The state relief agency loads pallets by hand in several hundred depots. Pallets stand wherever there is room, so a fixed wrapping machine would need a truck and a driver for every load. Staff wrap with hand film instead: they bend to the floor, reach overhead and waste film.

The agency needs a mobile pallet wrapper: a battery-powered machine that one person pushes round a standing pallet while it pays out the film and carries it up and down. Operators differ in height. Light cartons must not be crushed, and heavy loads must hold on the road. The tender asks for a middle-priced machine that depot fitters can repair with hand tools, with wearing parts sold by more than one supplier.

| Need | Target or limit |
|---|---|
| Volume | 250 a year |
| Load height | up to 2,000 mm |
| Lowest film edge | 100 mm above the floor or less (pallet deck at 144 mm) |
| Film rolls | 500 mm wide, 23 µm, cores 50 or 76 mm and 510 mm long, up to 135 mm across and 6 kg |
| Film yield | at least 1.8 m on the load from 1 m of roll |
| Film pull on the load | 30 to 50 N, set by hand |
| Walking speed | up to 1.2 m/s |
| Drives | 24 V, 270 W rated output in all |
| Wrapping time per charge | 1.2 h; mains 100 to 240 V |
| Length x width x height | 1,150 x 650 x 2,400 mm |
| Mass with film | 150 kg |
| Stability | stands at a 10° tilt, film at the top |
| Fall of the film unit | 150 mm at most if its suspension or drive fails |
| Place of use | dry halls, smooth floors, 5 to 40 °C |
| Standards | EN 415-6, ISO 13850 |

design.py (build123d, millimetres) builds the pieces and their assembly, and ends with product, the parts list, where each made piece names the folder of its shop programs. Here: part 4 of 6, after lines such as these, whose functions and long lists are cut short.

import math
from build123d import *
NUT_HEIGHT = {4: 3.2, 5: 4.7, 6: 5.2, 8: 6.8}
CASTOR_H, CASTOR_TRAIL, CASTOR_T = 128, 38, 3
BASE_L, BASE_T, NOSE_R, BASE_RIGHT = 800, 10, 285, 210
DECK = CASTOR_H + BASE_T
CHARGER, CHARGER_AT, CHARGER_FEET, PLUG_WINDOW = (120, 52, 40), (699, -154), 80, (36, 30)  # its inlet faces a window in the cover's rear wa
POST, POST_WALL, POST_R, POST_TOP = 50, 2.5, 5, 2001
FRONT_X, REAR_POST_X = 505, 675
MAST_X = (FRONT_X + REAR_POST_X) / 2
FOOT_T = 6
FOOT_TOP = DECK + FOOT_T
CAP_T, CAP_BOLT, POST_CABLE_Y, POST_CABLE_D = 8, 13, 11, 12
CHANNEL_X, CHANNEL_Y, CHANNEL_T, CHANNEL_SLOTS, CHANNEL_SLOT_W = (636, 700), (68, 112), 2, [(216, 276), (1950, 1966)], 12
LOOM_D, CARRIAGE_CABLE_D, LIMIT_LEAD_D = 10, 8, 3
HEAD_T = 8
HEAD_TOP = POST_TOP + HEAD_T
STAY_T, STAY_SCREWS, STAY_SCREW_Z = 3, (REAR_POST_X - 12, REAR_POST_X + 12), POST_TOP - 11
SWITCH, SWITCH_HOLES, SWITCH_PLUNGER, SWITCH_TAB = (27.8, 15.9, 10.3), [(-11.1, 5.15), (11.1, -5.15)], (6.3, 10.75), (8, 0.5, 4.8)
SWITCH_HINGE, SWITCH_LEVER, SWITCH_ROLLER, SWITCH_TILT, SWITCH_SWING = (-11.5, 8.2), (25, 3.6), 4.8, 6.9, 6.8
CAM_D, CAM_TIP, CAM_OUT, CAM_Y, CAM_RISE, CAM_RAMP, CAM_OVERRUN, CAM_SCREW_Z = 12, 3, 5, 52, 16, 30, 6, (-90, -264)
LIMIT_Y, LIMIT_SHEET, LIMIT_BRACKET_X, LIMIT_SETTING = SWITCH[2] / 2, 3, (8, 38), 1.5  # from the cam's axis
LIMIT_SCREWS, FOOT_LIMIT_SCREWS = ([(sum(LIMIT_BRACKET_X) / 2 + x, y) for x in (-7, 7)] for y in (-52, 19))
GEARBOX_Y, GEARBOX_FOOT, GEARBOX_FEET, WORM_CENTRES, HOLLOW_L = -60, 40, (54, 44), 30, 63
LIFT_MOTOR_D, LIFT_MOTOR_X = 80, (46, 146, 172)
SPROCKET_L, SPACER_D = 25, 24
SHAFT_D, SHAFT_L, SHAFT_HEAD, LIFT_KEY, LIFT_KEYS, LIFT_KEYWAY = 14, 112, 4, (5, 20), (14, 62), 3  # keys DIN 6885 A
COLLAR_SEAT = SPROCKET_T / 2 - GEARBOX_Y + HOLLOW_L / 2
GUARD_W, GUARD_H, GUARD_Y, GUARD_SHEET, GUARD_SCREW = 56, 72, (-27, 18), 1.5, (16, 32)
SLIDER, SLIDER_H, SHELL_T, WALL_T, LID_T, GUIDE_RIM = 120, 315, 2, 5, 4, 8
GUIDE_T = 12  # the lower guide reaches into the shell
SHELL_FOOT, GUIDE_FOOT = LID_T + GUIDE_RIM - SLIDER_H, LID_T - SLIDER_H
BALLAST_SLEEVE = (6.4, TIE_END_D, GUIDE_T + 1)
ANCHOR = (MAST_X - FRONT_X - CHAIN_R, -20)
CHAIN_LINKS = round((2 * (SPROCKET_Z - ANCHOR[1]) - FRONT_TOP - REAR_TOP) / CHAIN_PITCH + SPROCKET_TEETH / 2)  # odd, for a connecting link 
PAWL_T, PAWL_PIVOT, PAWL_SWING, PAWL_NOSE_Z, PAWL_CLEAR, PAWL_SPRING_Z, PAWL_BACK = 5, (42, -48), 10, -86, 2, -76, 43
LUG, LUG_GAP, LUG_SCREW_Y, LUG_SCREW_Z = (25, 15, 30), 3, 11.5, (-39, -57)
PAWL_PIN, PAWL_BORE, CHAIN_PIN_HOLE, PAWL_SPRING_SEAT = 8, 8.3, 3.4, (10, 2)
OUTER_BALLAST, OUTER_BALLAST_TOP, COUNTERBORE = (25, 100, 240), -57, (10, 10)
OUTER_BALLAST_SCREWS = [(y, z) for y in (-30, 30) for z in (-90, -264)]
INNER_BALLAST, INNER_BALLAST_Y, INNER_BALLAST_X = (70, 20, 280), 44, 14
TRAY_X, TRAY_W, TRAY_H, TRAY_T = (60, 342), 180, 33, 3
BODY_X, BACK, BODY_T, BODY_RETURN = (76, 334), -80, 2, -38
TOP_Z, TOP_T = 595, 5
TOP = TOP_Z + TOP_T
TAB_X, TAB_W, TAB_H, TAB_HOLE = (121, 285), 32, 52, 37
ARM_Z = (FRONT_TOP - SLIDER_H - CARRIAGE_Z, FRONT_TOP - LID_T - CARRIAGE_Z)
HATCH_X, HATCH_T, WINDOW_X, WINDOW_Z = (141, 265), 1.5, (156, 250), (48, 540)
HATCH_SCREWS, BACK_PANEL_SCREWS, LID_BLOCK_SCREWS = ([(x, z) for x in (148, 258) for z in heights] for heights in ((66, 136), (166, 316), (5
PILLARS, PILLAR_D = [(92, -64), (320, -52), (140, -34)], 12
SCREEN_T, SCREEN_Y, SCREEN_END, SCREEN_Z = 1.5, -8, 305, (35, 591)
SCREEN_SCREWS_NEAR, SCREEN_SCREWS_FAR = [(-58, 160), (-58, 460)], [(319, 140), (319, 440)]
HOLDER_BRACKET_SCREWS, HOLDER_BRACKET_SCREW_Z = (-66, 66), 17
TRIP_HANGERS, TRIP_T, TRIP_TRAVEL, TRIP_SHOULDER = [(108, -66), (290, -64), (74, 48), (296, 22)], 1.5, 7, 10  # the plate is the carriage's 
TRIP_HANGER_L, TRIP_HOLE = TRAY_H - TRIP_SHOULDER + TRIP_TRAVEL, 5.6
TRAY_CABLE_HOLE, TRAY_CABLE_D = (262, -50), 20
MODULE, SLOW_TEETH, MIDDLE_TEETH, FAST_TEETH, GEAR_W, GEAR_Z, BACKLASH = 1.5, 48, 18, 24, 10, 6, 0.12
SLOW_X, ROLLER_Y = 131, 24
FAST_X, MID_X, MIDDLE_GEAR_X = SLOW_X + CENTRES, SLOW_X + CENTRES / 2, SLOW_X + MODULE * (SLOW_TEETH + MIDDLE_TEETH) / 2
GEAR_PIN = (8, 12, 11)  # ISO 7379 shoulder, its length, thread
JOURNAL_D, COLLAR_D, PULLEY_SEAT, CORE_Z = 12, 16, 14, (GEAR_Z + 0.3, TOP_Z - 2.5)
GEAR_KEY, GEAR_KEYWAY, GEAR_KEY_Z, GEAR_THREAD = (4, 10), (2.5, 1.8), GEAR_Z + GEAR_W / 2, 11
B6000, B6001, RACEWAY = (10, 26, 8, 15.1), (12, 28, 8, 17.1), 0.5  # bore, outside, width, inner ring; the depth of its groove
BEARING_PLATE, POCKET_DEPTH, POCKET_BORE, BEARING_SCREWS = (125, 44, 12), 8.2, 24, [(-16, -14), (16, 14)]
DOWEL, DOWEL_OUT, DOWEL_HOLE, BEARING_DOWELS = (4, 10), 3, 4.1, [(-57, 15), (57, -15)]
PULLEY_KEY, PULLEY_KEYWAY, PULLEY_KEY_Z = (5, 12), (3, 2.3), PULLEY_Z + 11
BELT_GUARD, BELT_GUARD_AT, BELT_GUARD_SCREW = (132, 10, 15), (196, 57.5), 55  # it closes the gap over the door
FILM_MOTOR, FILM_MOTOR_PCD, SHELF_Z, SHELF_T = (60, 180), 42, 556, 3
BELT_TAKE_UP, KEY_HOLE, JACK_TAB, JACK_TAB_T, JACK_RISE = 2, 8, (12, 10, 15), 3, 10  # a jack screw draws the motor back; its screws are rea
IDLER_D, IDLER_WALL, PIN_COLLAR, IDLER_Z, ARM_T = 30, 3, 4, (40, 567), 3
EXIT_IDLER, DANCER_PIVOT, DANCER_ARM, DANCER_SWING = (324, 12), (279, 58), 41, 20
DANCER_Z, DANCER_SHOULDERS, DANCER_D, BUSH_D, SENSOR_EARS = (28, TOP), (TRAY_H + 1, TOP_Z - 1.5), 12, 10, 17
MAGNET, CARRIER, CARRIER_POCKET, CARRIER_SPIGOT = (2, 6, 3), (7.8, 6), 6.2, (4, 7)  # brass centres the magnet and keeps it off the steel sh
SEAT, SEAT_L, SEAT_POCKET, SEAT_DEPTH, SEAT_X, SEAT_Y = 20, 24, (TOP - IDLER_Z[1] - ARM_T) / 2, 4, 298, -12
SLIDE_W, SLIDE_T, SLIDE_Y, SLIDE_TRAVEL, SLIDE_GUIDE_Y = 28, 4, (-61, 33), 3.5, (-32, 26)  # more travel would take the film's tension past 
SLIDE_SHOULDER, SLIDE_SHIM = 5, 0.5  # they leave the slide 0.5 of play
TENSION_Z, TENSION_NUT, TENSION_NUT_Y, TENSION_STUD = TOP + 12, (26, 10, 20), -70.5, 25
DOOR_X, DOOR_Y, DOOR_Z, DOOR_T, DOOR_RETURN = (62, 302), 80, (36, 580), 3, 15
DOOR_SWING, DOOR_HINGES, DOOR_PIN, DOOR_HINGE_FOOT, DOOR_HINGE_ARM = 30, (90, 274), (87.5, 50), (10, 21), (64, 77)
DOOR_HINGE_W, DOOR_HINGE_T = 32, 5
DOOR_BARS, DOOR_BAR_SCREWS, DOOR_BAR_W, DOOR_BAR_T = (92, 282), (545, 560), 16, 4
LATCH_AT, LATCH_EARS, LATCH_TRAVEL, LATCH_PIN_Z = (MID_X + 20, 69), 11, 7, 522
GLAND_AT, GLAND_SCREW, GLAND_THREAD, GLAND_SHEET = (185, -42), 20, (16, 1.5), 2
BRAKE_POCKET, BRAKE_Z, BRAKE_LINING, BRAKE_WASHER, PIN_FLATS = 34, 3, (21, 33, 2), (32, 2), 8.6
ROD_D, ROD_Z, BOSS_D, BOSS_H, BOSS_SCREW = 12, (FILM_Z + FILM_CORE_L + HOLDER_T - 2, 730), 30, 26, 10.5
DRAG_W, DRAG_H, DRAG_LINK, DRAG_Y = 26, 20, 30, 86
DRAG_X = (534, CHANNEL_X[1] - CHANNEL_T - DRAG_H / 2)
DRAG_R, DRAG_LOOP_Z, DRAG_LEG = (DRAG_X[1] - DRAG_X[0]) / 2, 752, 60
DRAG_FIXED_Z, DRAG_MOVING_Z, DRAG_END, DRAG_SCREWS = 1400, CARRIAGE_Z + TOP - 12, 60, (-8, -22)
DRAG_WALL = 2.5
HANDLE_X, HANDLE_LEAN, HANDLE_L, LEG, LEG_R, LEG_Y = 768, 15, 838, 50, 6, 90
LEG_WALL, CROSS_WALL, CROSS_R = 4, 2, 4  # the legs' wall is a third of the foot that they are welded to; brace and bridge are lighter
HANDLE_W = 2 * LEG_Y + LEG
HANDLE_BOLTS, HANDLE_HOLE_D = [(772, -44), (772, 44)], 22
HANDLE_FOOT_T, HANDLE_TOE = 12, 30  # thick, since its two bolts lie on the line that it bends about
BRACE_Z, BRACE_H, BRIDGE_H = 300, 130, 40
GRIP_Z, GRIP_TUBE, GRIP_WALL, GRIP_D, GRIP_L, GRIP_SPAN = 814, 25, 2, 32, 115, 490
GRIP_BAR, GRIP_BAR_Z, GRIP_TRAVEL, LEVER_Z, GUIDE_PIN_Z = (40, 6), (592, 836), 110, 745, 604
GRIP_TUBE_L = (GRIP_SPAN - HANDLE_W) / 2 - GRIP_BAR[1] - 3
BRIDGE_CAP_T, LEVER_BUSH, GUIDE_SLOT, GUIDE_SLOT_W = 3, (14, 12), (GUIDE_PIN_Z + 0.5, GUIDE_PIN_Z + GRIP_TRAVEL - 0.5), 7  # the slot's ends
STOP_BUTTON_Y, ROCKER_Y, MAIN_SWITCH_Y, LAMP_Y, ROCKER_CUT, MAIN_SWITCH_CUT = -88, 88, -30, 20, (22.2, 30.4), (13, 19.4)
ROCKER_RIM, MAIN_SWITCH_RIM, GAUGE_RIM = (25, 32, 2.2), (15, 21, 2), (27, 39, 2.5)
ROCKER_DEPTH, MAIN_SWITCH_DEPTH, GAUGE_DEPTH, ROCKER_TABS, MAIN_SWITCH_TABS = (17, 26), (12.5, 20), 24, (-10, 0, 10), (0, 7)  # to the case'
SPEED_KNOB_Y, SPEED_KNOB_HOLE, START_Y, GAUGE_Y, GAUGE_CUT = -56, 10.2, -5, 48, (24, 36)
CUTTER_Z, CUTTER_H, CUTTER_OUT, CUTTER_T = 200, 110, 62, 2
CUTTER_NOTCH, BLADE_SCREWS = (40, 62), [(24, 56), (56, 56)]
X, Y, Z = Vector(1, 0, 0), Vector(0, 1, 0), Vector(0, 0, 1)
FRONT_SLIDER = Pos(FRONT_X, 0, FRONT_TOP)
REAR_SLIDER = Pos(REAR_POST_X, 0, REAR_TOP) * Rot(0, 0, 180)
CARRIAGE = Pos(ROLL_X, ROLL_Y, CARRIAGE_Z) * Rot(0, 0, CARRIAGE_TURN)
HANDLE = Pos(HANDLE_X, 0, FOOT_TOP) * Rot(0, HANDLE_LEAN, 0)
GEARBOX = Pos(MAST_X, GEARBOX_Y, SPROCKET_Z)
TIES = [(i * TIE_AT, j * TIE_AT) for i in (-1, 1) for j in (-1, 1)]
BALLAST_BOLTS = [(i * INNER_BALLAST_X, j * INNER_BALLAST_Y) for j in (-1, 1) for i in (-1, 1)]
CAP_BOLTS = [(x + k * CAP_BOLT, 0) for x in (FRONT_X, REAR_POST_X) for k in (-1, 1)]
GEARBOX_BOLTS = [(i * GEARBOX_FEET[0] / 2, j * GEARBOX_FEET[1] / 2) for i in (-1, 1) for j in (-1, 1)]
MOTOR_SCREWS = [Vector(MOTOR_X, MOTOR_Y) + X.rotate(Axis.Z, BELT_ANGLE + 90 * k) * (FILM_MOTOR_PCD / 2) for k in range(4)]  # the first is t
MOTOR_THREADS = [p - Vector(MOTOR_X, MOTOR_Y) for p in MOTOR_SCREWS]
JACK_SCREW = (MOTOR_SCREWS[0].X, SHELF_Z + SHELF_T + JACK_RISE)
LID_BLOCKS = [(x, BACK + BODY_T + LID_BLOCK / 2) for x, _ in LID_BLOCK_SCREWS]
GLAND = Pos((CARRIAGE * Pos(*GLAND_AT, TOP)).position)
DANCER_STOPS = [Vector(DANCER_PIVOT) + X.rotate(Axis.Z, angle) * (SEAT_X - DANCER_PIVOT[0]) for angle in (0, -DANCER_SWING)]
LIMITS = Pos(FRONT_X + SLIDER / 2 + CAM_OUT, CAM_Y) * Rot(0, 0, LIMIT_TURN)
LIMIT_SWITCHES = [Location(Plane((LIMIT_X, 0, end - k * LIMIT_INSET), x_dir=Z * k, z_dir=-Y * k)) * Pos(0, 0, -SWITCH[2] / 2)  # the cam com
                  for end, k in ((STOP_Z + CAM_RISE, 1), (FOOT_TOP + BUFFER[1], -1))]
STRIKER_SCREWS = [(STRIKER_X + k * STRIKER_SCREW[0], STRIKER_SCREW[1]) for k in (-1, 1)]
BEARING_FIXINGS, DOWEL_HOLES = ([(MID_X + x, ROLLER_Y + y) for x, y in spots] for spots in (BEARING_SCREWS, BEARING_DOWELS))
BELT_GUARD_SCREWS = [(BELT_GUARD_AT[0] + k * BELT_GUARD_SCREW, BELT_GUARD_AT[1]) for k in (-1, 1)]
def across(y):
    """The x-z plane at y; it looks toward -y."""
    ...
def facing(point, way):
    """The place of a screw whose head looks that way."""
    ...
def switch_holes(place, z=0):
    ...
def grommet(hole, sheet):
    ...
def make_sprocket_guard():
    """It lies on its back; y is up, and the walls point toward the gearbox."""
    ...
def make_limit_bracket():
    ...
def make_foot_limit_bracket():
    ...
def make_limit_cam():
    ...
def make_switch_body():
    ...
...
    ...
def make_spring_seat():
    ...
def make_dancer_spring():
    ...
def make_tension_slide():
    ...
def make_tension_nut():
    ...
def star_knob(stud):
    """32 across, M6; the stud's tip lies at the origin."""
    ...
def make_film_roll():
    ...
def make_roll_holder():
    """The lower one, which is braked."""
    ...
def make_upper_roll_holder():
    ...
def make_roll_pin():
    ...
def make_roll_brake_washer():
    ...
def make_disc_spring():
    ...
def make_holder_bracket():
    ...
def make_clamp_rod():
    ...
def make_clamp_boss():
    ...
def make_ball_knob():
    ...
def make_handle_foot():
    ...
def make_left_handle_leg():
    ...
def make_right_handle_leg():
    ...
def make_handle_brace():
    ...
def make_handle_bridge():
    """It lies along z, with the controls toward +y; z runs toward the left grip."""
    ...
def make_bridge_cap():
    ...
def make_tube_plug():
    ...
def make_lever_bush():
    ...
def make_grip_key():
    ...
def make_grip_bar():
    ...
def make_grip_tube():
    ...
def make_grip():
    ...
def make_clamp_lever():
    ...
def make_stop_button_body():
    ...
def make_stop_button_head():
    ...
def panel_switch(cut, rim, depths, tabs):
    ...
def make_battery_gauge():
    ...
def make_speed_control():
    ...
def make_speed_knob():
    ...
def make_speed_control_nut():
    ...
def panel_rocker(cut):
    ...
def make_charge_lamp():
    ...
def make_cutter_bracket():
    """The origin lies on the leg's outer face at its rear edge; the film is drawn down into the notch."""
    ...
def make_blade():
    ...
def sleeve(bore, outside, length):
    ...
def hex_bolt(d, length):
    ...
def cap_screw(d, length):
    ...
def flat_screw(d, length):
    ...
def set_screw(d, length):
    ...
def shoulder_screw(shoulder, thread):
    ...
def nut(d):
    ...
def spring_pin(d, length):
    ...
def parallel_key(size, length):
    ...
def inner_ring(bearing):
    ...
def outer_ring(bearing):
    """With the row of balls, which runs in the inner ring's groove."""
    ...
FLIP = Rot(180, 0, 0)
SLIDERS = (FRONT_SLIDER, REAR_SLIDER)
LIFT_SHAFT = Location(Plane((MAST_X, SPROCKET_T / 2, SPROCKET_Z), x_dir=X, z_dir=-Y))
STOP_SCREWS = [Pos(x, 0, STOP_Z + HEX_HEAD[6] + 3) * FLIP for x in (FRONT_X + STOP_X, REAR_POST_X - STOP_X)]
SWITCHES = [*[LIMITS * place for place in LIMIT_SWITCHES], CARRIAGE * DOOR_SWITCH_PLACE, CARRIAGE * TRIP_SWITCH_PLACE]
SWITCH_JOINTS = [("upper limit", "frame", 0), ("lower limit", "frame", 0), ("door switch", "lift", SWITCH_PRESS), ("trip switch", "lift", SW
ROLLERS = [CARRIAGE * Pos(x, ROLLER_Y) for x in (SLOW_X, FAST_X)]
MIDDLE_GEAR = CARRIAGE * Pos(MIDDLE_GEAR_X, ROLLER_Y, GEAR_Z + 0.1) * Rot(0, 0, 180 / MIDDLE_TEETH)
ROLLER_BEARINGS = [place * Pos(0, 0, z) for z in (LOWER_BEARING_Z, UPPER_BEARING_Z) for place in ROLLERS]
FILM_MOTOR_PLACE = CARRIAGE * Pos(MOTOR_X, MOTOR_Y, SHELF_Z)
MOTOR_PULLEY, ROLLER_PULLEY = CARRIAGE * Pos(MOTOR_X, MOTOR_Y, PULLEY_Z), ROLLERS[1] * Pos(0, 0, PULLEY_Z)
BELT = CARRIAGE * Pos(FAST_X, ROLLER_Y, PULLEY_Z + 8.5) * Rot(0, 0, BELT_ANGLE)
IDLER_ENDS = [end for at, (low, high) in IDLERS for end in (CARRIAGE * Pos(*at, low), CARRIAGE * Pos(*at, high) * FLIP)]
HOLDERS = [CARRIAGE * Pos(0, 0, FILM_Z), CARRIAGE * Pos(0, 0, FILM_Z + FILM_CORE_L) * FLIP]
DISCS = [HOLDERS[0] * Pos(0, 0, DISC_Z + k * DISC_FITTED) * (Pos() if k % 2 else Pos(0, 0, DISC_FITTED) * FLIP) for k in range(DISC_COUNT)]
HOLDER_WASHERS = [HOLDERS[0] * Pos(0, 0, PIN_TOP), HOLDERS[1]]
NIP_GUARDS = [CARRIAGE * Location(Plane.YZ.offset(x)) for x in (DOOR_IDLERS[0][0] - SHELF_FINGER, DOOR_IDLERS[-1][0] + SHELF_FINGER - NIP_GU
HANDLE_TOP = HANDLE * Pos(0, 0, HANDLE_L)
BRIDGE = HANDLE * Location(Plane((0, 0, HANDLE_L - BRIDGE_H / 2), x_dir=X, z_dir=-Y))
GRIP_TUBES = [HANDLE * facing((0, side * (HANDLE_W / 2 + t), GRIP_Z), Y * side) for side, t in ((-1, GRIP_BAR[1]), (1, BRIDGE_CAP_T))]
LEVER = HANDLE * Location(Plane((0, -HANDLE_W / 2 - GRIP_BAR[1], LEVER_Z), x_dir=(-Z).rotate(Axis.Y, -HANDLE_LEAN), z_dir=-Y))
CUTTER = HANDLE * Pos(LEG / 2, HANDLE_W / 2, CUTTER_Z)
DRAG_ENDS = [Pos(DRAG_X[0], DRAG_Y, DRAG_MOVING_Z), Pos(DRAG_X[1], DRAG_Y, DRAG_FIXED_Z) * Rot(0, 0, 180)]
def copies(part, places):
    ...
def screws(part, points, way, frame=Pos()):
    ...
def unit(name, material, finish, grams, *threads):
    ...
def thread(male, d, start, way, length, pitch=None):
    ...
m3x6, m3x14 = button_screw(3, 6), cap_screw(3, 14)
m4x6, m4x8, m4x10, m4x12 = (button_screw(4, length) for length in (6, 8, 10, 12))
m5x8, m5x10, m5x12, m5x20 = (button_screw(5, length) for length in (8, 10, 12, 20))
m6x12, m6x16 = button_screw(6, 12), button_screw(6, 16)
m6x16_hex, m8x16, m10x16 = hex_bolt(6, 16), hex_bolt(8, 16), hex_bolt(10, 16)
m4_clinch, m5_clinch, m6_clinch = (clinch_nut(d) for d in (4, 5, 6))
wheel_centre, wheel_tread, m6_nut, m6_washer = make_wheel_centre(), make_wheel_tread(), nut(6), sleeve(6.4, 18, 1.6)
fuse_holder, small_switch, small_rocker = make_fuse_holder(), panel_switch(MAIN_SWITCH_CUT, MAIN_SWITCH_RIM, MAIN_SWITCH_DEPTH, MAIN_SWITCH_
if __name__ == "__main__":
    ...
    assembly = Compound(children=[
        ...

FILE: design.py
        *screws(hex_bolt(8, 20), [(x, y, HEAD_TOP + STAY_T * (x > MAST_X)) for x, y in CAP_BOLTS], Z),  # Head bolt
        *screws(m5x10, [(x, CHANNEL_Y[1] + STAY_T, STAY_SCREW_Z) for x in STAY_SCREWS], Y),  # Stay screw
        *screws(m5_clinch, [(x, CHANNEL_Y[1] - CHANNEL_T, STAY_SCREW_Z) for x in STAY_SCREWS], -Y),  # Stay nut
        Pos(REAR_POST_X, POST_CABLE_Y, HEAD_TOP + STAY_T) * cable_bush(POST_CABLE_D, 6.2, STAY_T + HEAD_T + CAP_T),  # Motor cable bush-1
        GEARBOX * make_lift_gearbox(),  # Lift gearbox-1
        GEARBOX * make_lift_gearbox_output(),  # Lift gearbox output-1
        GEARBOX * Pos(0, 0, WORM_CENTRES) * Rot(0, 90, 0) * make_lift_motor(),  # Lift motor-1
        GEARBOX * Pos(LIFT_MOTOR_X[1], 0, 0) * make_lift_motor_plug(),  # Lift motor plug-1
        *screws(m6x16_hex, [(x, y, -GEARBOX_FOOT - HEAD_T) for x, y in GEARBOX_BOLTS], -Z, GEARBOX),  # Gearbox bolt
        LIFT_SHAFT * make_lift_shaft(),  # Lift shaft-1
        *copies(parallel_key(*LIFT_KEY), [LIFT_SHAFT * Pos(0, SHAFT_D / 2 - LIFT_KEYWAY, z) for z in LIFT_KEYS]),  # Lift key
        LIFT_SHAFT * make_sprocket(),  # Sprocket-1
        LIFT_SHAFT * Pos(0, 0, SPROCKET_L) * make_sprocket_spacer(),  # Sprocket spacer-1
        LIFT_SHAFT * Pos(0, 0, COLLAR_SEAT) * make_shaft_collar(),  # Shaft collar-1
        LIFT_SHAFT * Pos(0, 0, COLLAR_SEAT + 34) * hex_bolt(8, 30),  # Collar bolt, thread lock-1
        Pos(MAST_X, 0, HEAD_TOP) * Location(across(GUARD_Y[1])) * make_sprocket_guard(),  # Sprocket guard-1
        *screws(m4x8, [(MAST_X + k * GUARD_SCREW[0], GUARD_SCREW[1], HEAD_TOP + GUARD_SHEET) for k in (-1, 1)], Z),  # Guard screw, thread lock
        *copies(make_stop_screw(), STOP_SCREWS),  # Stop screw
        *copies(make_stop_pad(), STOP_SCREWS),  # Stop buffer
        *screws(m6_nut, [(place.position.X, 0, POST_TOP) for place in STOP_SCREWS], -Z),  # Stop nut
        LIMITS * Pos(0, 0, POST_TOP) * make_limit_bracket(),  # Limit bracket-1
        *screws(m4x8, [(*p, POST_TOP - LIMIT_SHEET) for p in LIMIT_SCREWS], -Z, LIMITS),  # Limit bracket screw, thread lock
        LIMITS * Pos(0, 0, FOOT_TOP) * make_foot_limit_bracket(),  # Foot limit bracket-1
        *screws(m4x8, [(*p, FOOT_TOP + LIMIT_SHEET) for p in FOOT_LIMIT_SCREWS], Z, LIMITS),  # Foot limit screw, thread lock
        *copies(make_switch_body(), SWITCHES),  # Microswitch
        *copies(make_switch_lever(), [place * Pos(*SWITCH_HINGE) * Rot(0, 0, -pressed) * Pos(*SWITCH_HINGE).inverse() for place, (*_, pressed) in zip(SWITCHES, SWITCH_JOINTS)]),  # Microswitch lever
        *screws(m3x14, [(p.X, LIMIT_Y - SWITCH[2], p.Z) for place in LIMIT_SWITCHES for p in switch_holes(place)], -Y, LIMITS),  # Limit switch screw

        *copies(make_slider_shell(), SLIDERS),  # Slider shell
        *copies(make_slider_wall(), SLIDERS),  # Slider wall
        FRONT_SLIDER * Pos(SLIDER / 2 + CAM_OUT, CAM_Y) * make_limit_cam(),  # Limit cam-1
        *screws(flat_screw(4, 16), [(SLIDER / 2 + CAM_OUT + CAM_D / 2, CAM_Y, z) for z in CAM_SCREW_Z], X, FRONT_SLIDER),  # Cam screw, thread lock
        *copies(make_upper_guide(), [place * Pos(0, 0, -LID_T - GUIDE_T) for place in SLIDERS]),  # Upper guide
        *copies(make_lower_guide(), [place * Pos(0, 0, GUIDE_FOOT) for place in SLIDERS]),  # Lower guide
        *copies(make_tie_rod(), [place * Pos(*p, GUIDE_FOOT) for place in SLIDERS for p in TIES]),  # Tie rod
        *copies(make_carriage_arm(), [FRONT_SLIDER * Pos(0, 0, z) for z in (-SLIDER_H, -LID_T)]),  # Carriage arm
        REAR_SLIDER * Pos(0, 0, -LID_T) * make_slider_lid(),  # Slider lid-1
        *copies(m6x16_hex, [place * Pos(*p) for place in SLIDERS for p in TIES]),  # Lid bolt, thread lock
        *screws(m6x16_hex, [(*p, -SLIDER_H) for p in TIES], -Z, FRONT_SLIDER),  # Arm bolt, thread lock
        *screws(m6_washer, [(*p, GUIDE_FOOT) for p in TIES], -Z, REAR_SLIDER),  # Guide washer
        *screws(m6x16_hex, [(*p, GUIDE_FOOT - 1.6) for p in TIES], -Z, REAR_SLIDER),  # Guide bolt, thread lock
        *screws(sleeve(*BALLAST_SLEEVE), [(*p, -LID_T) for p in BALLAST_BOLTS], -Z, REAR_SLIDER),  # Ballast sleeve
        *copies(make_inner_ballast(), [REAR_SLIDER * Pos(0, k * INNER_BALLAST_Y, -LID_T - BALLAST_SLEEVE[2]) for k in (-1, 1)]),  # Inner ballast
        *screws(hex_bolt(6, 30), [(*p, 0) for p in BALLAST_BOLTS], Z, REAR_SLIDER),  # Ballast bolt, thread lock
        REAR_SLIDER * Pos(SLIDER / 2, 0, OUTER_BALLAST_TOP) * make_outer_ballast(),  # Outer ballast-1
        *screws(cap_screw(5, 20), [(SLIDER / 2 + OUTER_BALLAST[0] - COUNTERBORE[1], y, z) for y, z in OUTER_BALLAST_SCREWS], X, REAR_SLIDER),  # Ballast screw
        *copies(make_pawl(), SLIDERS),  # Pawl
        *copies(make_pawl_lug(), [place * Pos(PAWL_PIVOT[0], 0, PAWL_PIVOT[1]) * turn * Pos(0, LUG_GAP) for place in SLIDERS for turn in (Pos(), FLIP)]),  # Pawl lug
        *copies(spring_pin(PAWL_PIN, 2 * (LUG_GAP + LUG[1])), [place * facing((PAWL_PIVOT[0], -LUG_GAP - LUG[1], PAWL_PIVOT[1]), Y) for place in SLIDERS]),  # Pawl pin
        *copies(make_pawl_spring(), [place * facing((PAWL_BACK, 0, PAWL_SPRING_Z), X) for place in SLIDERS]),  # Pawl spring
        *copies(flat_screw(5, 12), [place * facing((SLIDER / 2, k * LUG_SCREW_Y, z), X) for place in SLIDERS for k in (-1, 1) for z in LUG_SCREW_Z]),  # Lug screw, thread lock
        *copies(make_chain_end(), [place * Pos(ANCHOR[0], 0, ANCHOR[1]) for place in SLIDERS]),  # Lift chain end

        CARRIAGE * make_carriage_tray(),  # Carriage tray-1
        *screws(m6_clinch, [(TRAY_X[0] + TRAY_T, y, HOLDER_BRACKET_SCREW_Z) for y in HOLDER_BRACKET_SCREWS], X, CARRIAGE),  # Tray clinch nut
        CARRIAGE * Pos(*TRAY_CABLE_HOLE, TRAY_H - TRAY_T) * grommet(TRAY_CABLE_D, TRAY_T),  # Tray grommet-1
        CARRIAGE * make_carriage_body(),  # Carriage body-1
        *screws(m4_clinch, [(x, BACK + BODY_T, z) for x, z in HATCH_SCREWS + BACK_PANEL_SCREWS], Y, CARRIAGE),  # Body clinch nut
        *screws(m4_clinch, [(BODY_X[0] + BODY_T, y, z) for y, z in SCREEN_SCREWS_NEAR], X, CARRIAGE),  # Side clinch nut
        CARRIAGE * Pos(0, 0, SHELF_Z) * make_motor_shelf(),  # Motor shelf-1
        CARRIAGE * make_trip_lug(),  # Trip lug-1
        CARRIAGE * Pos(0, 0, -TRIP_TRAVEL - TRIP_T) * make_trip_plate(),  # Trip plate-1
        CARRIAGE * Pos(0, 0, -TRIP_TRAVEL) * make_trip_striker(),  # Trip striker-1
        *screws(m4x6, [(*p, -TRIP_TRAVEL - TRIP_T) for p in STRIKER_SCREWS], -Z, CARRIAGE),  # Striker screw, thread lock
        *copies(make_trip_hanger(), [CARRIAGE * Pos(*p, -TRIP_TRAVEL) for p in TRIP_HANGERS]),  # Trip hanger
        *screws(m4x8, [(*p, -TRIP_TRAVEL - TRIP_T) for p in TRIP_HANGERS], -Z, CARRIAGE),  # Trip hanger screw, thread lock
        *screws(shoulder_screw(TRIP_SHOULDER, 8), [(*p, TRAY_H - TRIP_SHOULDER) for p in TRIP_HANGERS], Z, CARRIAGE),  # Trip plate screw
        *copies(m3x14, [SWITCHES[2] * Pos(*p) * FLIP for p in SWITCH_HOLES] + [SWITCHES[3] * Pos(*p, SWITCH[2]) for p in SWITCH_HOLES]),  # Switch screw
        *screws(m8x16, [(x, BACK - LID_T, z + TAB_HOLE) for x in TAB_X for z in ARM_Z], -Y, CARRIAGE),  # Carriage bolt, thread lock
        *screws(nut(8), [(x, BACK + BODY_T, z + TAB_HOLE) for x in TAB_X for z in ARM_Z], Y, CARRIAGE),  # Carriage nut
        *copies(make_pillar(), [CARRIAGE * Pos(*p, TRAY_H) for p in PILLARS]),  # Pillar
        *copies(m6x16, [CARRIAGE * facing((*p, z), way) for z, way in ((TRAY_H - TRAY_T, -Z), (TOP, Z)) for p in PILLARS]),  # Pillar screw, thread lock
        CARRIAGE * Pos(0, 0, TOP_Z) * make_carriage_lid(),  # Carriage lid-1
        *copies(make_lid_block(), [CARRIAGE * Pos(*p, TOP_Z) for p in LID_BLOCKS]),  # Lid block
        *screws(m6x16, [(*p, TOP) for p in LID_BLOCKS], Z, CARRIAGE),  # Lid block screw, thread lock
        *screws(m4x12, [(x, BACK - HATCH_T, z) for x, z in LID_BLOCK_SCREWS], -Y, CARRIAGE),  # Lid tie screw, thread lock
        CARRIAGE * Pos(*BELT_GUARD_AT, TOP_Z) * make_belt_guard(),  # Belt guard-1
        *screws(m4x12, [(*p, TOP) for p in BELT_GUARD_SCREWS], Z, CARRIAGE),  # Belt guard screw, thread lock
        CARRIAGE * Location(across(BACK)) * make_hatch(),  # Hatch-1
        *screws(m4x6, [(x, BACK - HATCH_T, z) for x, z in HATCH_SCREWS], -Y, CARRIAGE),  # Hatch screw, thread lock
        CARRIAGE * Location(across(BACK)) * make_back_panel(),  # Back panel-1
        *screws(m4x6, [(x, BACK - HATCH_T, z) for x, z in BACK_PANEL_SCREWS], -Y, CARRIAGE),  # Back panel screw, thread lock
        CARRIAGE * make_screen(),  # Screen-1
        *copies(m4x6, [CARRIAGE * facing((BODY_X[0] - SCREEN_T, y, z), -X) for y, z in SCREEN_SCREWS_NEAR] + [CARRIAGE * facing((x, BACK, z), -Y) for x, z in SCREEN_SCREWS_FAR]),  # Screen screw, thread lock
        *screws(m4_clinch, [(x, BACK + BODY_T + SCREEN_T, z) for x, z in SCREEN_SCREWS_FAR], Y, CARRIAGE),  # Screen clinch nut
        GLAND * make_chain_bracket(),  # Chain bracket-1
        *screws(m5x8, [(k * GLAND_SCREW, 0, GLAND_SHEET) for k in (-1, 1)], Z, GLAND),  # Chain bracket screw, thread lock
        GLAND * Pos(0, 0, GLAND_SHEET) * make_gland(),  # Cable gland-1
        *copies(make_drag_end(), DRAG_ENDS),  # Cable chain end
        *copies(m4x8, [place * facing((-DRAG_H / 2 - 2, 0, z), -X) for place in DRAG_ENDS for z in DRAG_SCREWS]),  # Cable chain screw, nylon patch
        *copies(nut(4), [place * facing((DRAG_WALL - DRAG_H / 2, 0, z), X) for place in DRAG_ENDS for z in DRAG_SCREWS]),  # Cable chain nut
        *copies(make_drag_bend(), [Pos(sum(DRAG_X) / 2, DRAG_Y, DRAG_LOOP_Z) * Rot(0, 0, turn) for turn in (0, 180)]),  # Cable chain bend

        CARRIAGE * Pos(MID_X, ROLLER_Y, TRAY_H - TRAY_T) * make_bearing_plate(),  # Bearing plate-1
        CARRIAGE * Pos(MID_X, ROLLER_Y, TOP_Z) * make_top_bearing_plate(),  # Top bearing plate-1
        *copies(sleeve(0, *DOWEL), [CARRIAGE * Pos(*p, z + DOWEL_OUT - DOWEL[1]) for z in (TRAY_H - TRAY_T, TOP_Z) for p in DOWEL_HOLES]),  # Bearing dowel
        *screws(m6x12, [(*p, TRAY_H) for p in BEARING_FIXINGS], Z, CARRIAGE),  # Lower bearing screw, thread lock
        *screws(m6x16, [(*p, TOP) for p in BEARING_FIXINGS], Z, CARRIAGE),  # Upper bearing screw, thread lock
        *copies(inner_ring(B6001), ROLLER_BEARINGS),  # Roller bearing inner
        *copies(outer_ring(B6001), ROLLER_BEARINGS),  # Roller bearing outer
        *copies(make_roller_core(), ROLLERS),  # Roller core
        *copies(make_roller_rubber(), ROLLERS),  # Roller rubber
        *copies(make_gear_spacer(), [place * Pos(0, 0, GEAR_Z + GEAR_W) for place in ROLLERS]),  # Gear spacer
        *copies(parallel_key(*GEAR_KEY), [place * Pos(0, JOURNAL_D / 2 - GEAR_KEYWAY[0], GEAR_KEY_Z) for place in ROLLERS]),  # Gear key
        ROLLERS[0] * Pos(0, 0, GEAR_Z) * Rot(0, 0, 90) * make_slow_gear(),  # Slow gear-1
        ROLLERS[1] * Pos(0, 0, GEAR_Z) * Rot(0, 0, 90) * make_fast_gear(),  # Fast gear-1
        MIDDLE_GEAR * make_middle_gear(),  # Middle gear-1
        MIDDLE_GEAR * sleeve(GEAR_PIN[0] + 0.02, JOURNAL_D + 0.04, GEAR_W),  # Middle gear bush-1
        MIDDLE_GEAR * Pos(0, 0, GEAR_W) * sleeve(8.4, 16, 1.6),  # Middle gear washer-1
        CARRIAGE * Pos(MIDDLE_GEAR_X, ROLLER_Y, TRAY_H - TRAY_T - BEARING_PLATE[2]) * FLIP * make_gear_pin(),  # Middle gear pin-1
        *copies(sleeve(5.3, 15, 1), [place * Pos(0, 0, GEAR_Z) * FLIP for place in ROLLERS]),  # Gear washer
        *copies(m5x10, [place * Pos(0, 0, GEAR_Z - 1) * FLIP for place in ROLLERS]),  # Gear screw, thread lock
        FILM_MOTOR_PLACE * make_film_motor(),  # Film motor-1
        FILM_MOTOR_PLACE * make_film_motor_shaft(),  # Film motor shaft-1
        *screws(m4x12, [p + Z * (SHELF_Z + SHELF_T + JACK_TAB_T * (k == 0)) for k, p in enumerate(MOTOR_SCREWS)], Z, CARRIAGE),  # Film motor screw, thread lock
        CARRIAGE * Pos(MOTOR_SCREWS[0] + Z * (SHELF_Z + SHELF_T)) * make_jack_tab(),  # Jack tab-1
        CARRIAGE * facing((JACK_SCREW[0], BACK - HATCH_T, JACK_SCREW[1]), -Y) * m4x12,  # Jack screw, nylon patch-1
        MOTOR_PULLEY * make_motor_pulley(),  # Motor pulley-1
        ROLLER_PULLEY * make_roller_pulley(),  # Roller pulley-1
        ROLLERS[1] * Pos(0, PULLEY_SEAT / 2 - PULLEY_KEYWAY[0], PULLEY_KEY_Z) * parallel_key(*PULLEY_KEY),  # Pulley key-1
        *copies(set_screw(4, 5), [place * facing((r, 0, 3.5), X) for place, r in ((MOTOR_PULLEY, 3.5), (ROLLER_PULLEY, PULLEY_SEAT / 2))]),  # Pulley set screw
        BELT * make_belt(),  # Belt-1
        *copies(make_idler(), [end * Pos(0, 0, PIN_COLLAR) for end in IDLER_ENDS[:8:2]]),  # Idler
        IDLER_ENDS[8] * Pos(0, 0, PIN_COLLAR) * make_exit_idler(),  # Exit idler-1
        *copies(make_idler_pin(), IDLER_ENDS),  # Idler pin
        *copies(inner_ring(B6000), [end * Pos(0, 0, PIN_COLLAR) for end in IDLER_ENDS] + [place * Pos(0, 0, -B6000[2]) for place in HOLDERS]),  # Idler bearing inner
        *copies(outer_ring(B6000), [end * Pos(0, 0, PIN_COLLAR) for end in IDLER_ENDS] + [place * Pos(0, 0, -B6000[2]) for place in HOLDERS]),  # Idler bearing outer
        *copies(m5x12, [end * Pos(0, 0, -t) * FLIP for end, t in zip(IDLER_ENDS, [ARM_T] * 8 + [TRAY_T, TOP_T])]),  # Idler screw, thread lock

        CARRIAGE * make_door(),  # Door-1
        *copies(make_door_shelf(), [CARRIAGE * Pos(0, 0, z) for z in (IDLER_Z[0] - ARM_T, IDLER_Z[1])]),  # Door shelf
        *copies(make_nip_guard(), NIP_GUARDS),  # Nip guard
        *copies(make_door_bar(), [CARRIAGE * Location(across(DOOR_Y + DOOR_BAR_T)) * Pos(x, 0) for x in DOOR_BARS]),  # Door bar
        *screws(m4x10, [(x, DOOR_Y + DOOR_BAR_T, z) for x in DOOR_BARS for z in DOOR_BAR_SCREWS], Y, CARRIAGE),  # Door bar screw, thread lock
        *screws(m4_clinch, [(x, DOOR_Y - DOOR_T, z) for x in DOOR_BARS for z in DOOR_BAR_SCREWS], -Y, CARRIAGE),  # Door clinch nut
        *copies(make_door_hinge_foot(), [CARRIAGE * Pos(x, 0) for x in DOOR_HINGES]),  # Door hinge foot
        *copies(make_door_hinge_leaf(), [CARRIAGE * Pos(x, 0) for x in DOOR_HINGES]),  # Door hinge leaf
        *screws(m5x10, [(x, y + DOOR_HINGE_T, z) for y, zs in ((DOOR_Y, DOOR_HINGE_ARM), (TRAY_W / 2, DOOR_HINGE_FOOT)) for x in DOOR_HINGES for z in zs], Y, CARRIAGE),  # Door hinge screw, thread lock
        *screws(m5_clinch, [(x, y, z) for y, zs in ((DOOR_Y - DOOR_T, DOOR_HINGE_ARM), (TRAY_W / 2 - TRAY_T, DOOR_HINGE_FOOT)) for x in DOOR_HINGES for z in zs], -Y, CARRIAGE),  # Hinge clinch nut
        CARRIAGE * Pos(*LATCH_AT) * make_latch_body(),  # Latch body-1
        CARRIAGE * Pos(*LATCH_AT) * make_latch_bolt(),  # Latch bolt-1
        *screws(m4x10, [(LATCH_AT[0] + k * LATCH_EARS, LATCH_AT[1], IDLER_Z[1] + ARM_T) for k in (-1, 1)], Z, CARRIAGE),  # Latch screw, thread lock
        CARRIAGE * Pos(*DANCER_PIVOT) * make_dancer_shaft(),  # Dancer shaft-1
        *copies(make_dancer_arm(), [CARRIAGE * Pos(*DANCER_PIVOT, z) for z in (IDLER_Z[0] - ARM_T, IDLER_Z[1])]),  # Dancer arm
        *copies(make_bush(), [CARRIAGE * Pos(*DANCER_PIVOT, TRAY_H), CARRIAGE * Pos(*DANCER_PIVOT, TOP_Z) * FLIP]),  # Dancer bush
        CARRIAGE * Pos(*DANCER_PIVOT, DANCER_Z[0]) * make_magnet_carrier(),  # Magnet carrier-1
        CARRIAGE * Pos(*DANCER_PIVOT, DANCER_Z[0] - CARRIER[1]) * sleeve(*MAGNET),  # Dancer magnet-1
        CARRIAGE * Pos(*DANCER_PIVOT, TRAY_H - TRAY_T) * make_dancer_sensor(),  # Dancer sensor-1
        *screws(m3x6, [(DANCER_PIVOT[0] + k * SENSOR_EARS, DANCER_PIVOT[1], TRAY_H - TRAY_T - 3) for k in (-1, 1)], -Z, CARRIAGE),  # Sensor screw
        CARRIAGE * Pos(DANCER_STOPS[0] + Z * (IDLER_Z[1] + ARM_T + SEAT_L)) * cap_screw(5, 10),  # Dancer stop, thread lock-1
        *copies(make_spring_seat(), [CARRIAGE * Pos(SEAT_X, DANCER_PIVOT[1], IDLER_Z[1] + ARM_T), CARRIAGE * Pos(SEAT_X, SEAT_Y, TOP) * FLIP]),  # Spring seat
        *copies(m5x10, [CARRIAGE * Pos(SEAT_X, DANCER_PIVOT[1], IDLER_Z[1]) * FLIP, CARRIAGE * Pos(SEAT_X, SEAT_Y, TOP + SLIDE_T)]),  # Seat screw, thread lock
        CARRIAGE * facing((SEAT_X, SEAT_Y + SEAT / 2 - SEAT_DEPTH, TOP - SEAT_POCKET), Y) * make_dancer_spring(),  # Dancer spring-1
        CARRIAGE * Pos(SEAT_X, 0, TOP) * make_tension_slide(),  # Tension slide-1
        *copies(sleeve(5.05, 10, SLIDE_SHIM), [CARRIAGE * Pos(SEAT_X, y, TOP + SLIDE_T) for y in SLIDE_GUIDE_Y]),  # Slide shim
        *screws(shoulder_screw(SLIDE_SHOULDER, 5), [(SEAT_X, y, TOP) for y in SLIDE_GUIDE_Y], Z, CARRIAGE),  # Slide guide screw
        CARRIAGE * Pos(SEAT_X, TENSION_NUT_Y, TOP) * make_tension_nut(),  # Tension nut-1
        *screws(m4x10, [(SEAT_X + k * 8, TENSION_NUT_Y, TOP_Z) for k in (-1, 1)], -Z, CARRIAGE),  # Tension nut screw
        CARRIAGE * facing((SEAT_X, SLIDE_Y[0], TENSION_Z), -Y) * star_knob(TENSION_STUD),  # Tension knob-1

        CARRIAGE * make_holder_bracket(),  # Holder bracket-1
        *screws(m6x12, [(TRAY_X[0] - TRAY_T, y, HOLDER_BRACKET_SCREW_Z) for y in HOLDER_BRACKET_SCREWS], -X, CARRIAGE),  # Holder bracket screw, thread lock

        CARRIAGE * Pos(0, 0, TRAY_T) * make_roll_pin(),  # Roll pin-1
        CARRIAGE * FLIP * m6x12,  # Roll pin screw, thread lock-1
        HOLDERS[0] * make_roll_holder(),  # Roll holder-1
        HOLDERS[1] * make_upper_roll_holder(),  # Upper roll holder-1
        HOLDERS[0] * Pos(0, 0, BRAKE_Z) * sleeve(*BRAKE_LINING),  # Roll brake lining-1
        HOLDERS[0] * Pos(0, 0, BRAKE_Z + BRAKE_LINING[2]) * make_roll_brake_washer(),  # Roll brake washer-1
        *copies(make_disc_spring(), DISCS),  # Disc spring
        *copies(m6_washer, HOLDER_WASHERS),  # Holder washer
        *copies(m6x12, [place * Pos(0, 0, 1.6) for place in HOLDER_WASHERS]),  # Holder screw, thread lock
        HOLDERS[0] * make_film_roll(),  # Film roll-1
        CARRIAGE * Pos(0, 0, ROD_Z[0]) * make_clamp_rod(),  # Clamp rod-1
        CARRIAGE * Pos(0, 0, ROD_Z[1]) * make_ball_knob(),  # Ball knob-1
        CARRIAGE * Pos(0, 0, TOP) * make_clamp_boss(),  # Clamp boss-1
        *screws(m4x10, [(0, k * BOSS_SCREW, TOP_Z) for k in (-1, 1)], -Z, CARRIAGE),  # Boss screw
        CARRIAGE * facing((-ROD_D / 2, 0, TOP + BOSS_H / 2 + 4), -X) * star_knob(16),  # Clamp knob-1

        Pos(HANDLE_X, 0, DECK) * make_handle_foot(),  # Handle foot-1
        *screws(sleeve(10.5, 20, 2), [(*p, DECK + HANDLE_FOOT_T) for p in HANDLE_BOLTS], Z),  # Handle washer
        *screws(hex_bolt(10, 25), [(*p, DECK + HANDLE_FOOT_T + 2) for p in HANDLE_BOLTS], Z),  # Handle bolt, thread lock
        *screws(cable_bush(HANDLE_HOLE_D, HANDLE_HOLE_D - 4, BASE_T), [(HANDLE_X, k * LEG_Y, CASTOR_H) for k in (-1, 1)], -Z),  # Handle cable bush
        HANDLE * Pos(0, -LEG_Y) * make_left_handle_leg(),  # Left handle leg-1
        HANDLE * Pos(0, LEG_Y) * make_right_handle_leg(),  # Right handle leg-1
        BRIDGE * Pos(0, BRACE_Z + BRIDGE_H / 2 - HANDLE_L) * make_handle_brace(),  # Handle brace-1
        BRIDGE * make_handle_bridge(),  # Handle bridge-1
        BRIDGE * Pos(0, 0, -HANDLE_W / 2 - BRIDGE_CAP_T) * make_bridge_cap(),  # Bridge cap-1
        BRIDGE * Pos(0, 0, HANDLE_W / 2) * FLIP * make_tube_plug(),  # Tube plug-1
        HANDLE * facing((0, -HANDLE_W / 2, LEVER_Z), Y) * make_lever_bush(),  # Lever bush-1
        HANDLE * Location(across(-HANDLE_W / 2)) * make_grip_key(),  # Grip key-1
        HANDLE * Location(across(-HANDLE_W / 2)) * make_grip_bar(),  # Grip bar-1
        HANDLE * facing((0, -HANDLE_W / 2 - GRIP_BAR[1], GUIDE_PIN_Z), -Y) * m6x12,  # Grip guide screw, thread lock-1
        *copies(make_grip_tube(), GRIP_TUBES),  # Grip tube
        *copies(make_grip(), [place * Pos(0, 0, GRIP_TUBE_L + 3 - GRIP_L) for place in GRIP_TUBES]),  # Rubber grip
        LEVER * sleeve(8.4, 24, 2),  # Lever washer-1
        LEVER * Pos(0, 0, 2) * make_clamp_lever(),  # Clamp lever-1
        HANDLE_TOP * Pos(0, STOP_BUTTON_Y) * make_stop_button_body(),  # Emergency stop body-1
        HANDLE_TOP * Pos(0, STOP_BUTTON_Y) * make_stop_button_head(),  # Emergency stop button-1
        HANDLE_TOP * Pos(0, STOP_BUTTON_Y, -CROSS_WALL - 6) * sleeve(22, 29, 6),  # Emergency stop nut-1
        HANDLE_TOP * Pos(0, ROCKER_Y) * panel_switch(ROCKER_CUT, ROCKER_RIM, ROCKER_DEPTH, ROCKER_TABS),  # Lift switch-1
        HANDLE_TOP * Pos(0, ROCKER_Y) * panel_rocker(ROCKER_CUT),  # Lift switch rocker-1
        HANDLE_TOP * Pos(0, MAIN_SWITCH_Y) * small_switch,  # Main switch-1
        HANDLE_TOP * Pos(0, MAIN_SWITCH_Y) * small_rocker,  # Main switch rocker-1
        HANDLE_TOP * Pos(0, START_Y) * small_switch,  # Start switch-1
        HANDLE_TOP * Pos(0, START_Y) * small_rocker,  # Start switch rocker-1
        HANDLE_TOP * Pos(0, GAUGE_Y) * make_battery_gauge(),  # Battery gauge-1
        HANDLE_TOP * Pos(0, SPEED_KNOB_Y) * make_speed_control(),  # Speed control-1
        HANDLE_TOP * Pos(0, SPEED_KNOB_Y) * make_speed_knob(),  # Speed knob-1
        HANDLE_TOP * Pos(0, SPEED_KNOB_Y, -CROSS_WALL) * make_speed_control_nut(),  # Speed control nut-1
        HANDLE_TOP * Pos(0, LAMP_Y) * make_charge_lamp(),  # Charge lamp-1
        CUTTER * make_cutter_bracket(),  # Cutter bracket-1
        *screws(m4_clinch, [(-CUTTER_T, y, z) for y, z in BLADE_SCREWS], -X, CUTTER),  # Blade clinch nut
        CUTTER * make_blade(),  # Cutter blade-1
        *screws(m4x6, [(0.6, y, z) for y, z in BLADE_SCREWS], X, CUTTER),  # Blade screw, thread lock
    ])

    S235, S355, DC01, DX51D, FREE, ALU = "mild steel S235", "structural steel S355", "steel DC01", "galvanised steel DX51D", "free-cutting steel 11SMnPb30", "aluminium 6061-T6"
    BLUE, ZINC, GREEN, BLACK = "#1d2268 paint", "zinc steel", "#2fb59a plastic", "black plastic"
    MADE = [
        (S235, BLUE, ["Base plate", "Cover tab", "Slider shell", "Slider wall", "Outer ballast", "Carriage body", "Motor shelf", "Trip lug", "Door shelf",
                      "Handle foot", "Left handle leg", "Right handle leg", "Handle brace", "Handle bridge", "Bridge cap", "Lever bush", "Grip key", "Cutter bracket"]),
        (S355, BLUE, ["Carriage tray", "Door"]),
        (DC01, BLUE, ["Cover wrap", "Cover side", "Nip guard"]),
        (DX51D, ZINC, ["Cable duct", "Battery tray", "Battery strap", "Electrical plate", "Sprocket guard", "Limit bracket", "Foot limit bracket", "Trip plate", "Trip striker", "Hatch", "Back panel", "Screen", "Chain bracket", "Jack tab"]),
        (S235, ZINC, ["Mast foot", "Post", "Post cap", "Channel", "Head plate", "Channel stay", "Carriage arm", "Slider lid", "Pawl lug", "Inner ballast", "Carriage lid", "Door bar", "Dancer shaft",
                      "Dancer arm", "Spring seat", "Tension slide", "Tension nut", "Holder bracket", "Grip tube", "Lid block"]),
        (FREE, ZINC, ["Shaft collar", "Sprocket spacer", "Tie rod", "Pillar", "Gear spacer", "Idler pin", "Roll pin", "Clamp rod", "Clamp boss"]),
        (S355, ZINC, ["Grip bar"]),
        ("steel C45", "blackened steel", ["Lift shaft", "Pawl"]),
        ("case-hardening steel 16MnCr5", "blackened steel", ["Slow gear", "Middle gear", "Fast gear"]),
        (ALU, "aluminium", ["Bearing plate", "Top bearing plate", "Roller core", "Belt guard", "Idler", "Exit idler", "Roll holder", "Upper roll holder", "Limit cam"]),
        ("brass C360", "brass", ["Magnet carrier"]),
        ("HDPE", GREEN, ["Upper guide", "Lower guide"]),
        ("rubber NBR", "dark grey rubber", ["Roller rubber"]),
        ("stainless steel 304", "steel", ["Pawl spring", "Roll brake washer"]),
        ("spring steel", ZINC, ["Dancer spring"]),
        ("FR4", "green plastic", ["Driver board"]),
    ]
    STANDARD = {
        "ISO7380 M3x6": ["Board screw, thread lock", "Sensor screw"], "ISO4762 M3x14": ["Limit switch screw", "Switch screw"],
        "ISO7380 M4x6": ["Hatch screw, thread lock", "Back panel screw, thread lock", "Screen screw, thread lock", "Blade screw, thread lock", "Striker screw, thread lock"],
        "ISO7380 M4x8": ["Component screw, nylon patch", "Guard screw, thread lock", "Limit bracket screw, thread lock", "Foot limit screw, thread lock", "Cable chain screw, nylon patch",
                         "Charger screw, nylon patch", "Trip hanger screw, thread lock", "Clip screw, nylon patch"],
        "ISO7380 M4x10": ["Latch screw, thread lock", "Door bar screw, thread lock", "Tension nut screw", "Boss screw"],
        "ISO7380 M4x12": ["Belt guard screw, thread lock", "Film motor screw, thread lock", "Lid tie screw, thread lock", "Jack screw, nylon patch"],
        "ISO7380 M5x8": ["Chain bracket screw, thread lock"], "ISO7380 M5x10": ["Duct screw, thread lock", "Gear screw, thread lock", "Seat screw, thread lock", "Door hinge screw, thread lock", "Stay screw"],
        "ISO7380 M5x12": ["Idler screw, thread lock"], "ISO4762 M5x10": ["Dancer stop, thread lock"], "ISO7380 M5x20": ["Plate screw"],
        "ISO7380 M6x12": ["Strap screw, thread lock", "Lower bearing screw, thread lock", "Holder bracket screw, thread lock", "Roll pin screw, thread lock", "Holder screw, thread lock", "Grip guide screw, thread lock"],
        "ISO7380 M6x16": ["Pillar screw, thread lock", "Upper bearing screw, thread lock", "Lid block screw, thread lock"],
        "ISO10642 M4x16": ["Cam screw, thread lock"], "ISO10642 M5x12": ["Lug screw, thread lock"], "ISO10642 M6x16": ["Hinge foot screw"], "ISO10642 M6x20": ["Hinge leaf screw"], "ISO4762 M5x20": ["Ballast screw"],
        "ISO4017 M6x16": ["Gearbox bolt", "Lid bolt, thread lock", "Arm bolt, thread lock", "Guide bolt, thread lock"], "ISO4017 M6x30": ["Ballast bolt, thread lock"],
        "ISO4762 M8x12": ["Castor bolt, thread lock"], "ISO4017 M8x16": ["Carriage bolt, thread lock"], "ISO4017 M8x20": ["Head bolt"], "ISO4017 M8x30": ["Collar bolt, thread lock"], "ISO4017 M10x16": ["Mast bolt, thread lock"], "ISO4017 M10x25": ["Handle bolt, thread lock"],
        "ISO4032 M4": ["Cable chain nut"], "ISO4032 M6": ["Hinge nut", "Stop nut"], "ISO7089 M8": ["Middle gear washer"], "ISO7089 M10": ["Handle washer"], "ISO2338 4x10": ["Bearing dowel"],
        "CLINCH M4": [f"{place} clinch nut" for place in ("Plate", "Body", "Side", "Screen", "Door", "Blade", "Channel")], "CLINCH M5": ["Hinge clinch nut", "Stay nut"], "CLINCH M6": ["Tray clinch nut"], "STANDOFF M3x10": ["Board standoff"],
        "BEARING 6001": ["Roller bearing inner", "Roller bearing outer"], "BEARING 6000": ["Idler bearing inner", "Idler bearing outer"],
    }
    SWIVEL = "trolley castor that swivels, yellow polyurethane 100 x 32 on a spoked centre, 128 high, 150 kg"
    FIXED = "fixed castor, polyurethane 100 x 32, plate 100 x 85, 150 kg; the left one has a foot brake"
    LIFT_UNIT = "worm gear motor 24 V 120 W, size 30 gearbox 80:1, self-locking, 30 rpm, 13 N m, with suppressor"
    FILM_UNIT = "planetary gear motor 60 mm, 24 V 150 W, 3.7:1, 800 rpm, 1.6 N m, with suppressor"
    HINGE, DOOR_HINGE, LATCH = "polyamide hinge 64 x 64, M6", "cranked steel hinge 32 mm, M5, opening stop at 30 degrees, 30 N m", "spring latch bolt 10 mm, bevelled"
    MICRO, E_STOP = "lever microswitch V3, roller lever 25 mm, 5 A 250 V, gold-plated contacts", "compact emergency stop switch, red mushroom on a yellow collar, 40 behind the panel, 1 NC, 3 A"
    ROCKER = "rectangular rocker switch 32 x 25, cut-out 30.2 x 22.2, up-off-down, sprung to off, 16 A"
    MAIN, START = (f"rectangular rocker switch 21 x 15, cut-out 19.2 x 13, 1-pole, 6 A, {kind}" for kind in ("on-off", "momentary on"))
    SPEED = "sealed knob potentiometer 10k, knob 16 x 8, bush M10 x 0.75"
    STOP, DRAG = "stop screw M6 x 30 with polyurethane buffer", "cable chain 26 x 20, polyamide, bend radius 75, 43 links of 30, with end brackets"
    O = (0, 0, 0)
    BOUGHT = {
        "Swivel castor plate": unit(SWIVEL, ZINC, ZINC, 260), "Swivel castor fork": unit(SWIVEL, ZINC, ZINC, 280),
        "Front wheel": unit(SWIVEL, "PA6", "grey plastic", 110), "Front tread": unit(SWIVEL, "rubber", "#c9a838 plastic", 100),
        "Fixed castor bracket": unit(FIXED, ZINC, ZINC, 380), "Brake pedal": unit(FIXED, ZINC, ZINC, 70),
        "Rear wheel": unit(FIXED, "PA6", "grey plastic", 110), "Rear tread": unit(FIXED, "rubber", "#c9a838 plastic", 100),
        "Cover hinge foot": unit(HINGE, "PA6-GF30", BLACK, 32), "Cover hinge leaf": unit(HINGE, "PA6-GF30", BLACK, 24),
        "Cover thumb screw": unit("knurled thumb screw M8 x 12", "steel", BLACK, 30, thread(True, 8, O, -Z, 12)),
        "Battery": unit("sealed lead-acid battery 12 V 17 Ah", "ABS", "dark grey plastic", 5400),
        "Plate spacer": unit("spacer sleeve 5.3 x 10 x 10", "aluminium", "aluminium", 1.5), "Grommet": unit("rubber grommet for a 30 mm hole, 30 x 24, 3 mm panel", "rubber", "black rubber", 3),
        "Battery pad": unit("self-adhesive foam pad 56 x 30 x 3", "foam", "black rubber", 0.5),
        "Tray grommet": unit("rubber grommet for a 20 mm hole, 20 x 14, 3 mm panel", "rubber", "black rubber", 2), "Feed cable bush": unit("snap-in cable bush 32 x 28, for a 10 wall, nylon", "PA6", BLACK, 4),
        "Mast cable bush": unit("snap-in cable bush 28 x 24, for a 10 wall, nylon", "PA6", BLACK, 4), "Handle cable bush": unit("snap-in cable bush 22 x 18, for a 10 wall, nylon", "PA6", BLACK, 3),
        "Channel grommet": unit("rubber grommet for a 20 mm hole, 20 x 15, 2 mm panel", "rubber", "black rubber", 2),
        "Foot slot trim": unit("rubber edge trim for 2 mm sheet, U 4 x 4, cut 160 long", "rubber", "black rubber", 2), "Head slot trim": unit("rubber edge trim for 2 mm sheet, U 4 x 4, cut 70 long", "rubber", "black rubber", 1),
        **{name: {**unit(f"nylon P-clip {d} mm, 10 wide, M4, black", "PA6", BLACK, grams), "flexible": True}
           for name, d, grams in (("Loom clip", LOOM_D, 0.85), ("Lead clip", LIMIT_LEAD_D, 0.5), ("Carriage cable clip", CARRIAGE_CABLE_D, 0.75))},
        "Motor cable bush": unit("snap-in cable bush 12 x 6, for a 19 wall, soft, with strain relief", "TPE", BLACK, 2),
        "Charger": unit("battery charger 24 V 2 A, mains 100 to 240 V, enclosed, class II, with its own inlet", "ABS", BLACK, 350, *[thread(False, 4, (k * CHARGER_FEET / 2, 0, 0), Z, 7) for k in (-1, 1)]),
        "Contactor": unit("DC contactor 24 V 50 A, coil with diode, 1 NO auxiliary contact", "PA6", BLACK, 130), "Fuse block": unit("two-way fuse holder with a 20 A fuse and a 5 A fuse", "PA6", BLACK, 45),
        "Branch fuse block": unit("two-way fuse holder with two 10 A fuses", "PA6", BLACK, 45), "Bus bar": unit("bus bar 50 A on an insulating base, six screw terminals M4", "PA6", BLACK, 35),
        "Lift gearbox": unit(LIFT_UNIT, "aluminium", "aluminium", 1050, *[thread(False, 6, (x, y, -GEARBOX_FOOT), Z, 11) for x, y in GEARBOX_BOLTS]),
        "Lift gearbox output": unit(LIFT_UNIT, "steel", "blackened steel", 200), "Lift motor": unit(LIFT_UNIT, "steel", ZINC, 2300), "Lift motor plug": unit(LIFT_UNIT, "PA6", BLACK, 35),
        "Lift key": unit("parallel key DIN6885 A 5 x 5 x 20", "steel C45", "steel", 3.7), "Gear key": unit("parallel key DIN6885 A 4 x 4 x 10", "steel C45", "steel", 1.1),
        "Pulley key": unit("parallel key DIN6885 A 5 x 5 x 12", "steel C45", "steel", 2.1), "Pawl pin": unit("slotted spring pin ISO8752 8 x 36", "spring steel", "blackened steel", 8.4),
        "Middle gear bush": unit("sintered bronze bush 8 x 12 x 10, oil filled", "phosphor bronze", "bronze", 4),
        "Middle gear pin": unit("shoulder screw ISO7379 8 x 12, M6, 12.9, thread lock", "steel", "blackened steel", 12, thread(True, 6, O, -Z, GEAR_PIN[2])),
        "Sprocket": unit("sprocket 06B-1, 12 teeth, 25 long, bore 14, keyway 5", "steel C45", "steel", 80),
        "Lift chain end": unit(f"roller chain 06B-1, {CHAIN_LINKS} pitches, connecting link and end links", "steel", "blackened steel", 24),
        "Stop screw": unit(STOP, "steel", ZINC, 9, thread(True, 6, O, -Z, 30)), "Stop buffer": unit(STOP, "rubber", "black rubber", 0.4),
        "Foot buffer": unit("end stop buffer 25 x 40, one M6 x 16 stud", "rubber", "black rubber", 32, thread(True, 6, O, -Z, FOOT_T + BASE_T)),
        "Carriage nut": unit("projection weld nut M8, 13 across flats", "steel", "steel", 5, thread(False, 8, O, Z, NUT_HEIGHT[8])),
        "Microswitch": unit(MICRO, "PBT-GF30", BLACK, 6.1), "Microswitch lever": unit(MICRO, "stainless steel 304", "steel", 0.84),
        "Guide washer": unit("large washer ISO7093 M6, 18 x 1.6", "steel", ZINC, 2.8), "Holder washer": unit("large washer ISO7093 M6, 18 x 1.6", "steel", ZINC, 2.8),
        "Gear washer": unit("large washer ISO7093 M5, 15 x 1", "steel", ZINC, 1.2), "Lever washer": unit("large washer ISO7093 M8, 24 x 2", "steel", ZINC, 6),
        "Trip plate screw": unit("shoulder screw 5 x 10, M4, thread lock", "steel", ZINC, 4, thread(True, 4, O, -Z, 8)),
        "Trip hanger": unit("hexagon standoff M4 x 30, female-female, 7 across flats, brass", "brass", "brass", 9, thread(False, 4, O, Z, 10), thread(False, 4, (0, 0, TRIP_HANGER_L), -Z, 10)),
        "Slide guide screw": unit("shoulder screw 5 x 5, M4, thread lock", "steel", ZINC, 2.7, thread(True, 4, O, -Z, 5)), "Slide shim": unit("shim ring 5 x 10 x 0.5, steel, DIN 988", "steel", "steel", 0.2),
        "Ballast sleeve": unit("spacer sleeve 6.4 x 10 x 13, steel", "steel", ZINC, 4.7), "Roll brake lining": unit("friction washer 33 x 21 x 2, moulded brake lining", "bakelite", "dark grey plastic", 2),
        "Disc spring": {**unit("disc spring DIN 2093 C, 20 x 10.2 x 0.5, 254 N", "spring steel", "blackened steel", 0.9), "flexible": True},
        "Cable gland": unit("cable gland M16 x 1.5, cable 4.5 to 8 mm, nylon", "PA6", "light grey plastic", 7, thread(True, 16, O, -Z, 8, 1.5)),
        "Cable chain end": unit(DRAG, "PA6", BLACK, 25), "Cable chain bend": unit("cable chain 26 x 20, polyamide, six links", "PA6", BLACK, 45),  # both are stretches of the one chain
        "Film motor": unit(FILM_UNIT, "steel", "blackened steel", 1750, *[thread(False, 4, p, -Z, 10) for p in MOTOR_THREADS]), "Film motor shaft": unit(FILM_UNIT, "steel", "steel", 18),
        "Motor pulley": unit("timing pulley HTD 5M, 22 teeth, 9 mm belt, bore 8, one flange at the hub", "aluminium", "aluminium", 28, thread(False, 4, (4, 0, 3.5), X, 6)),
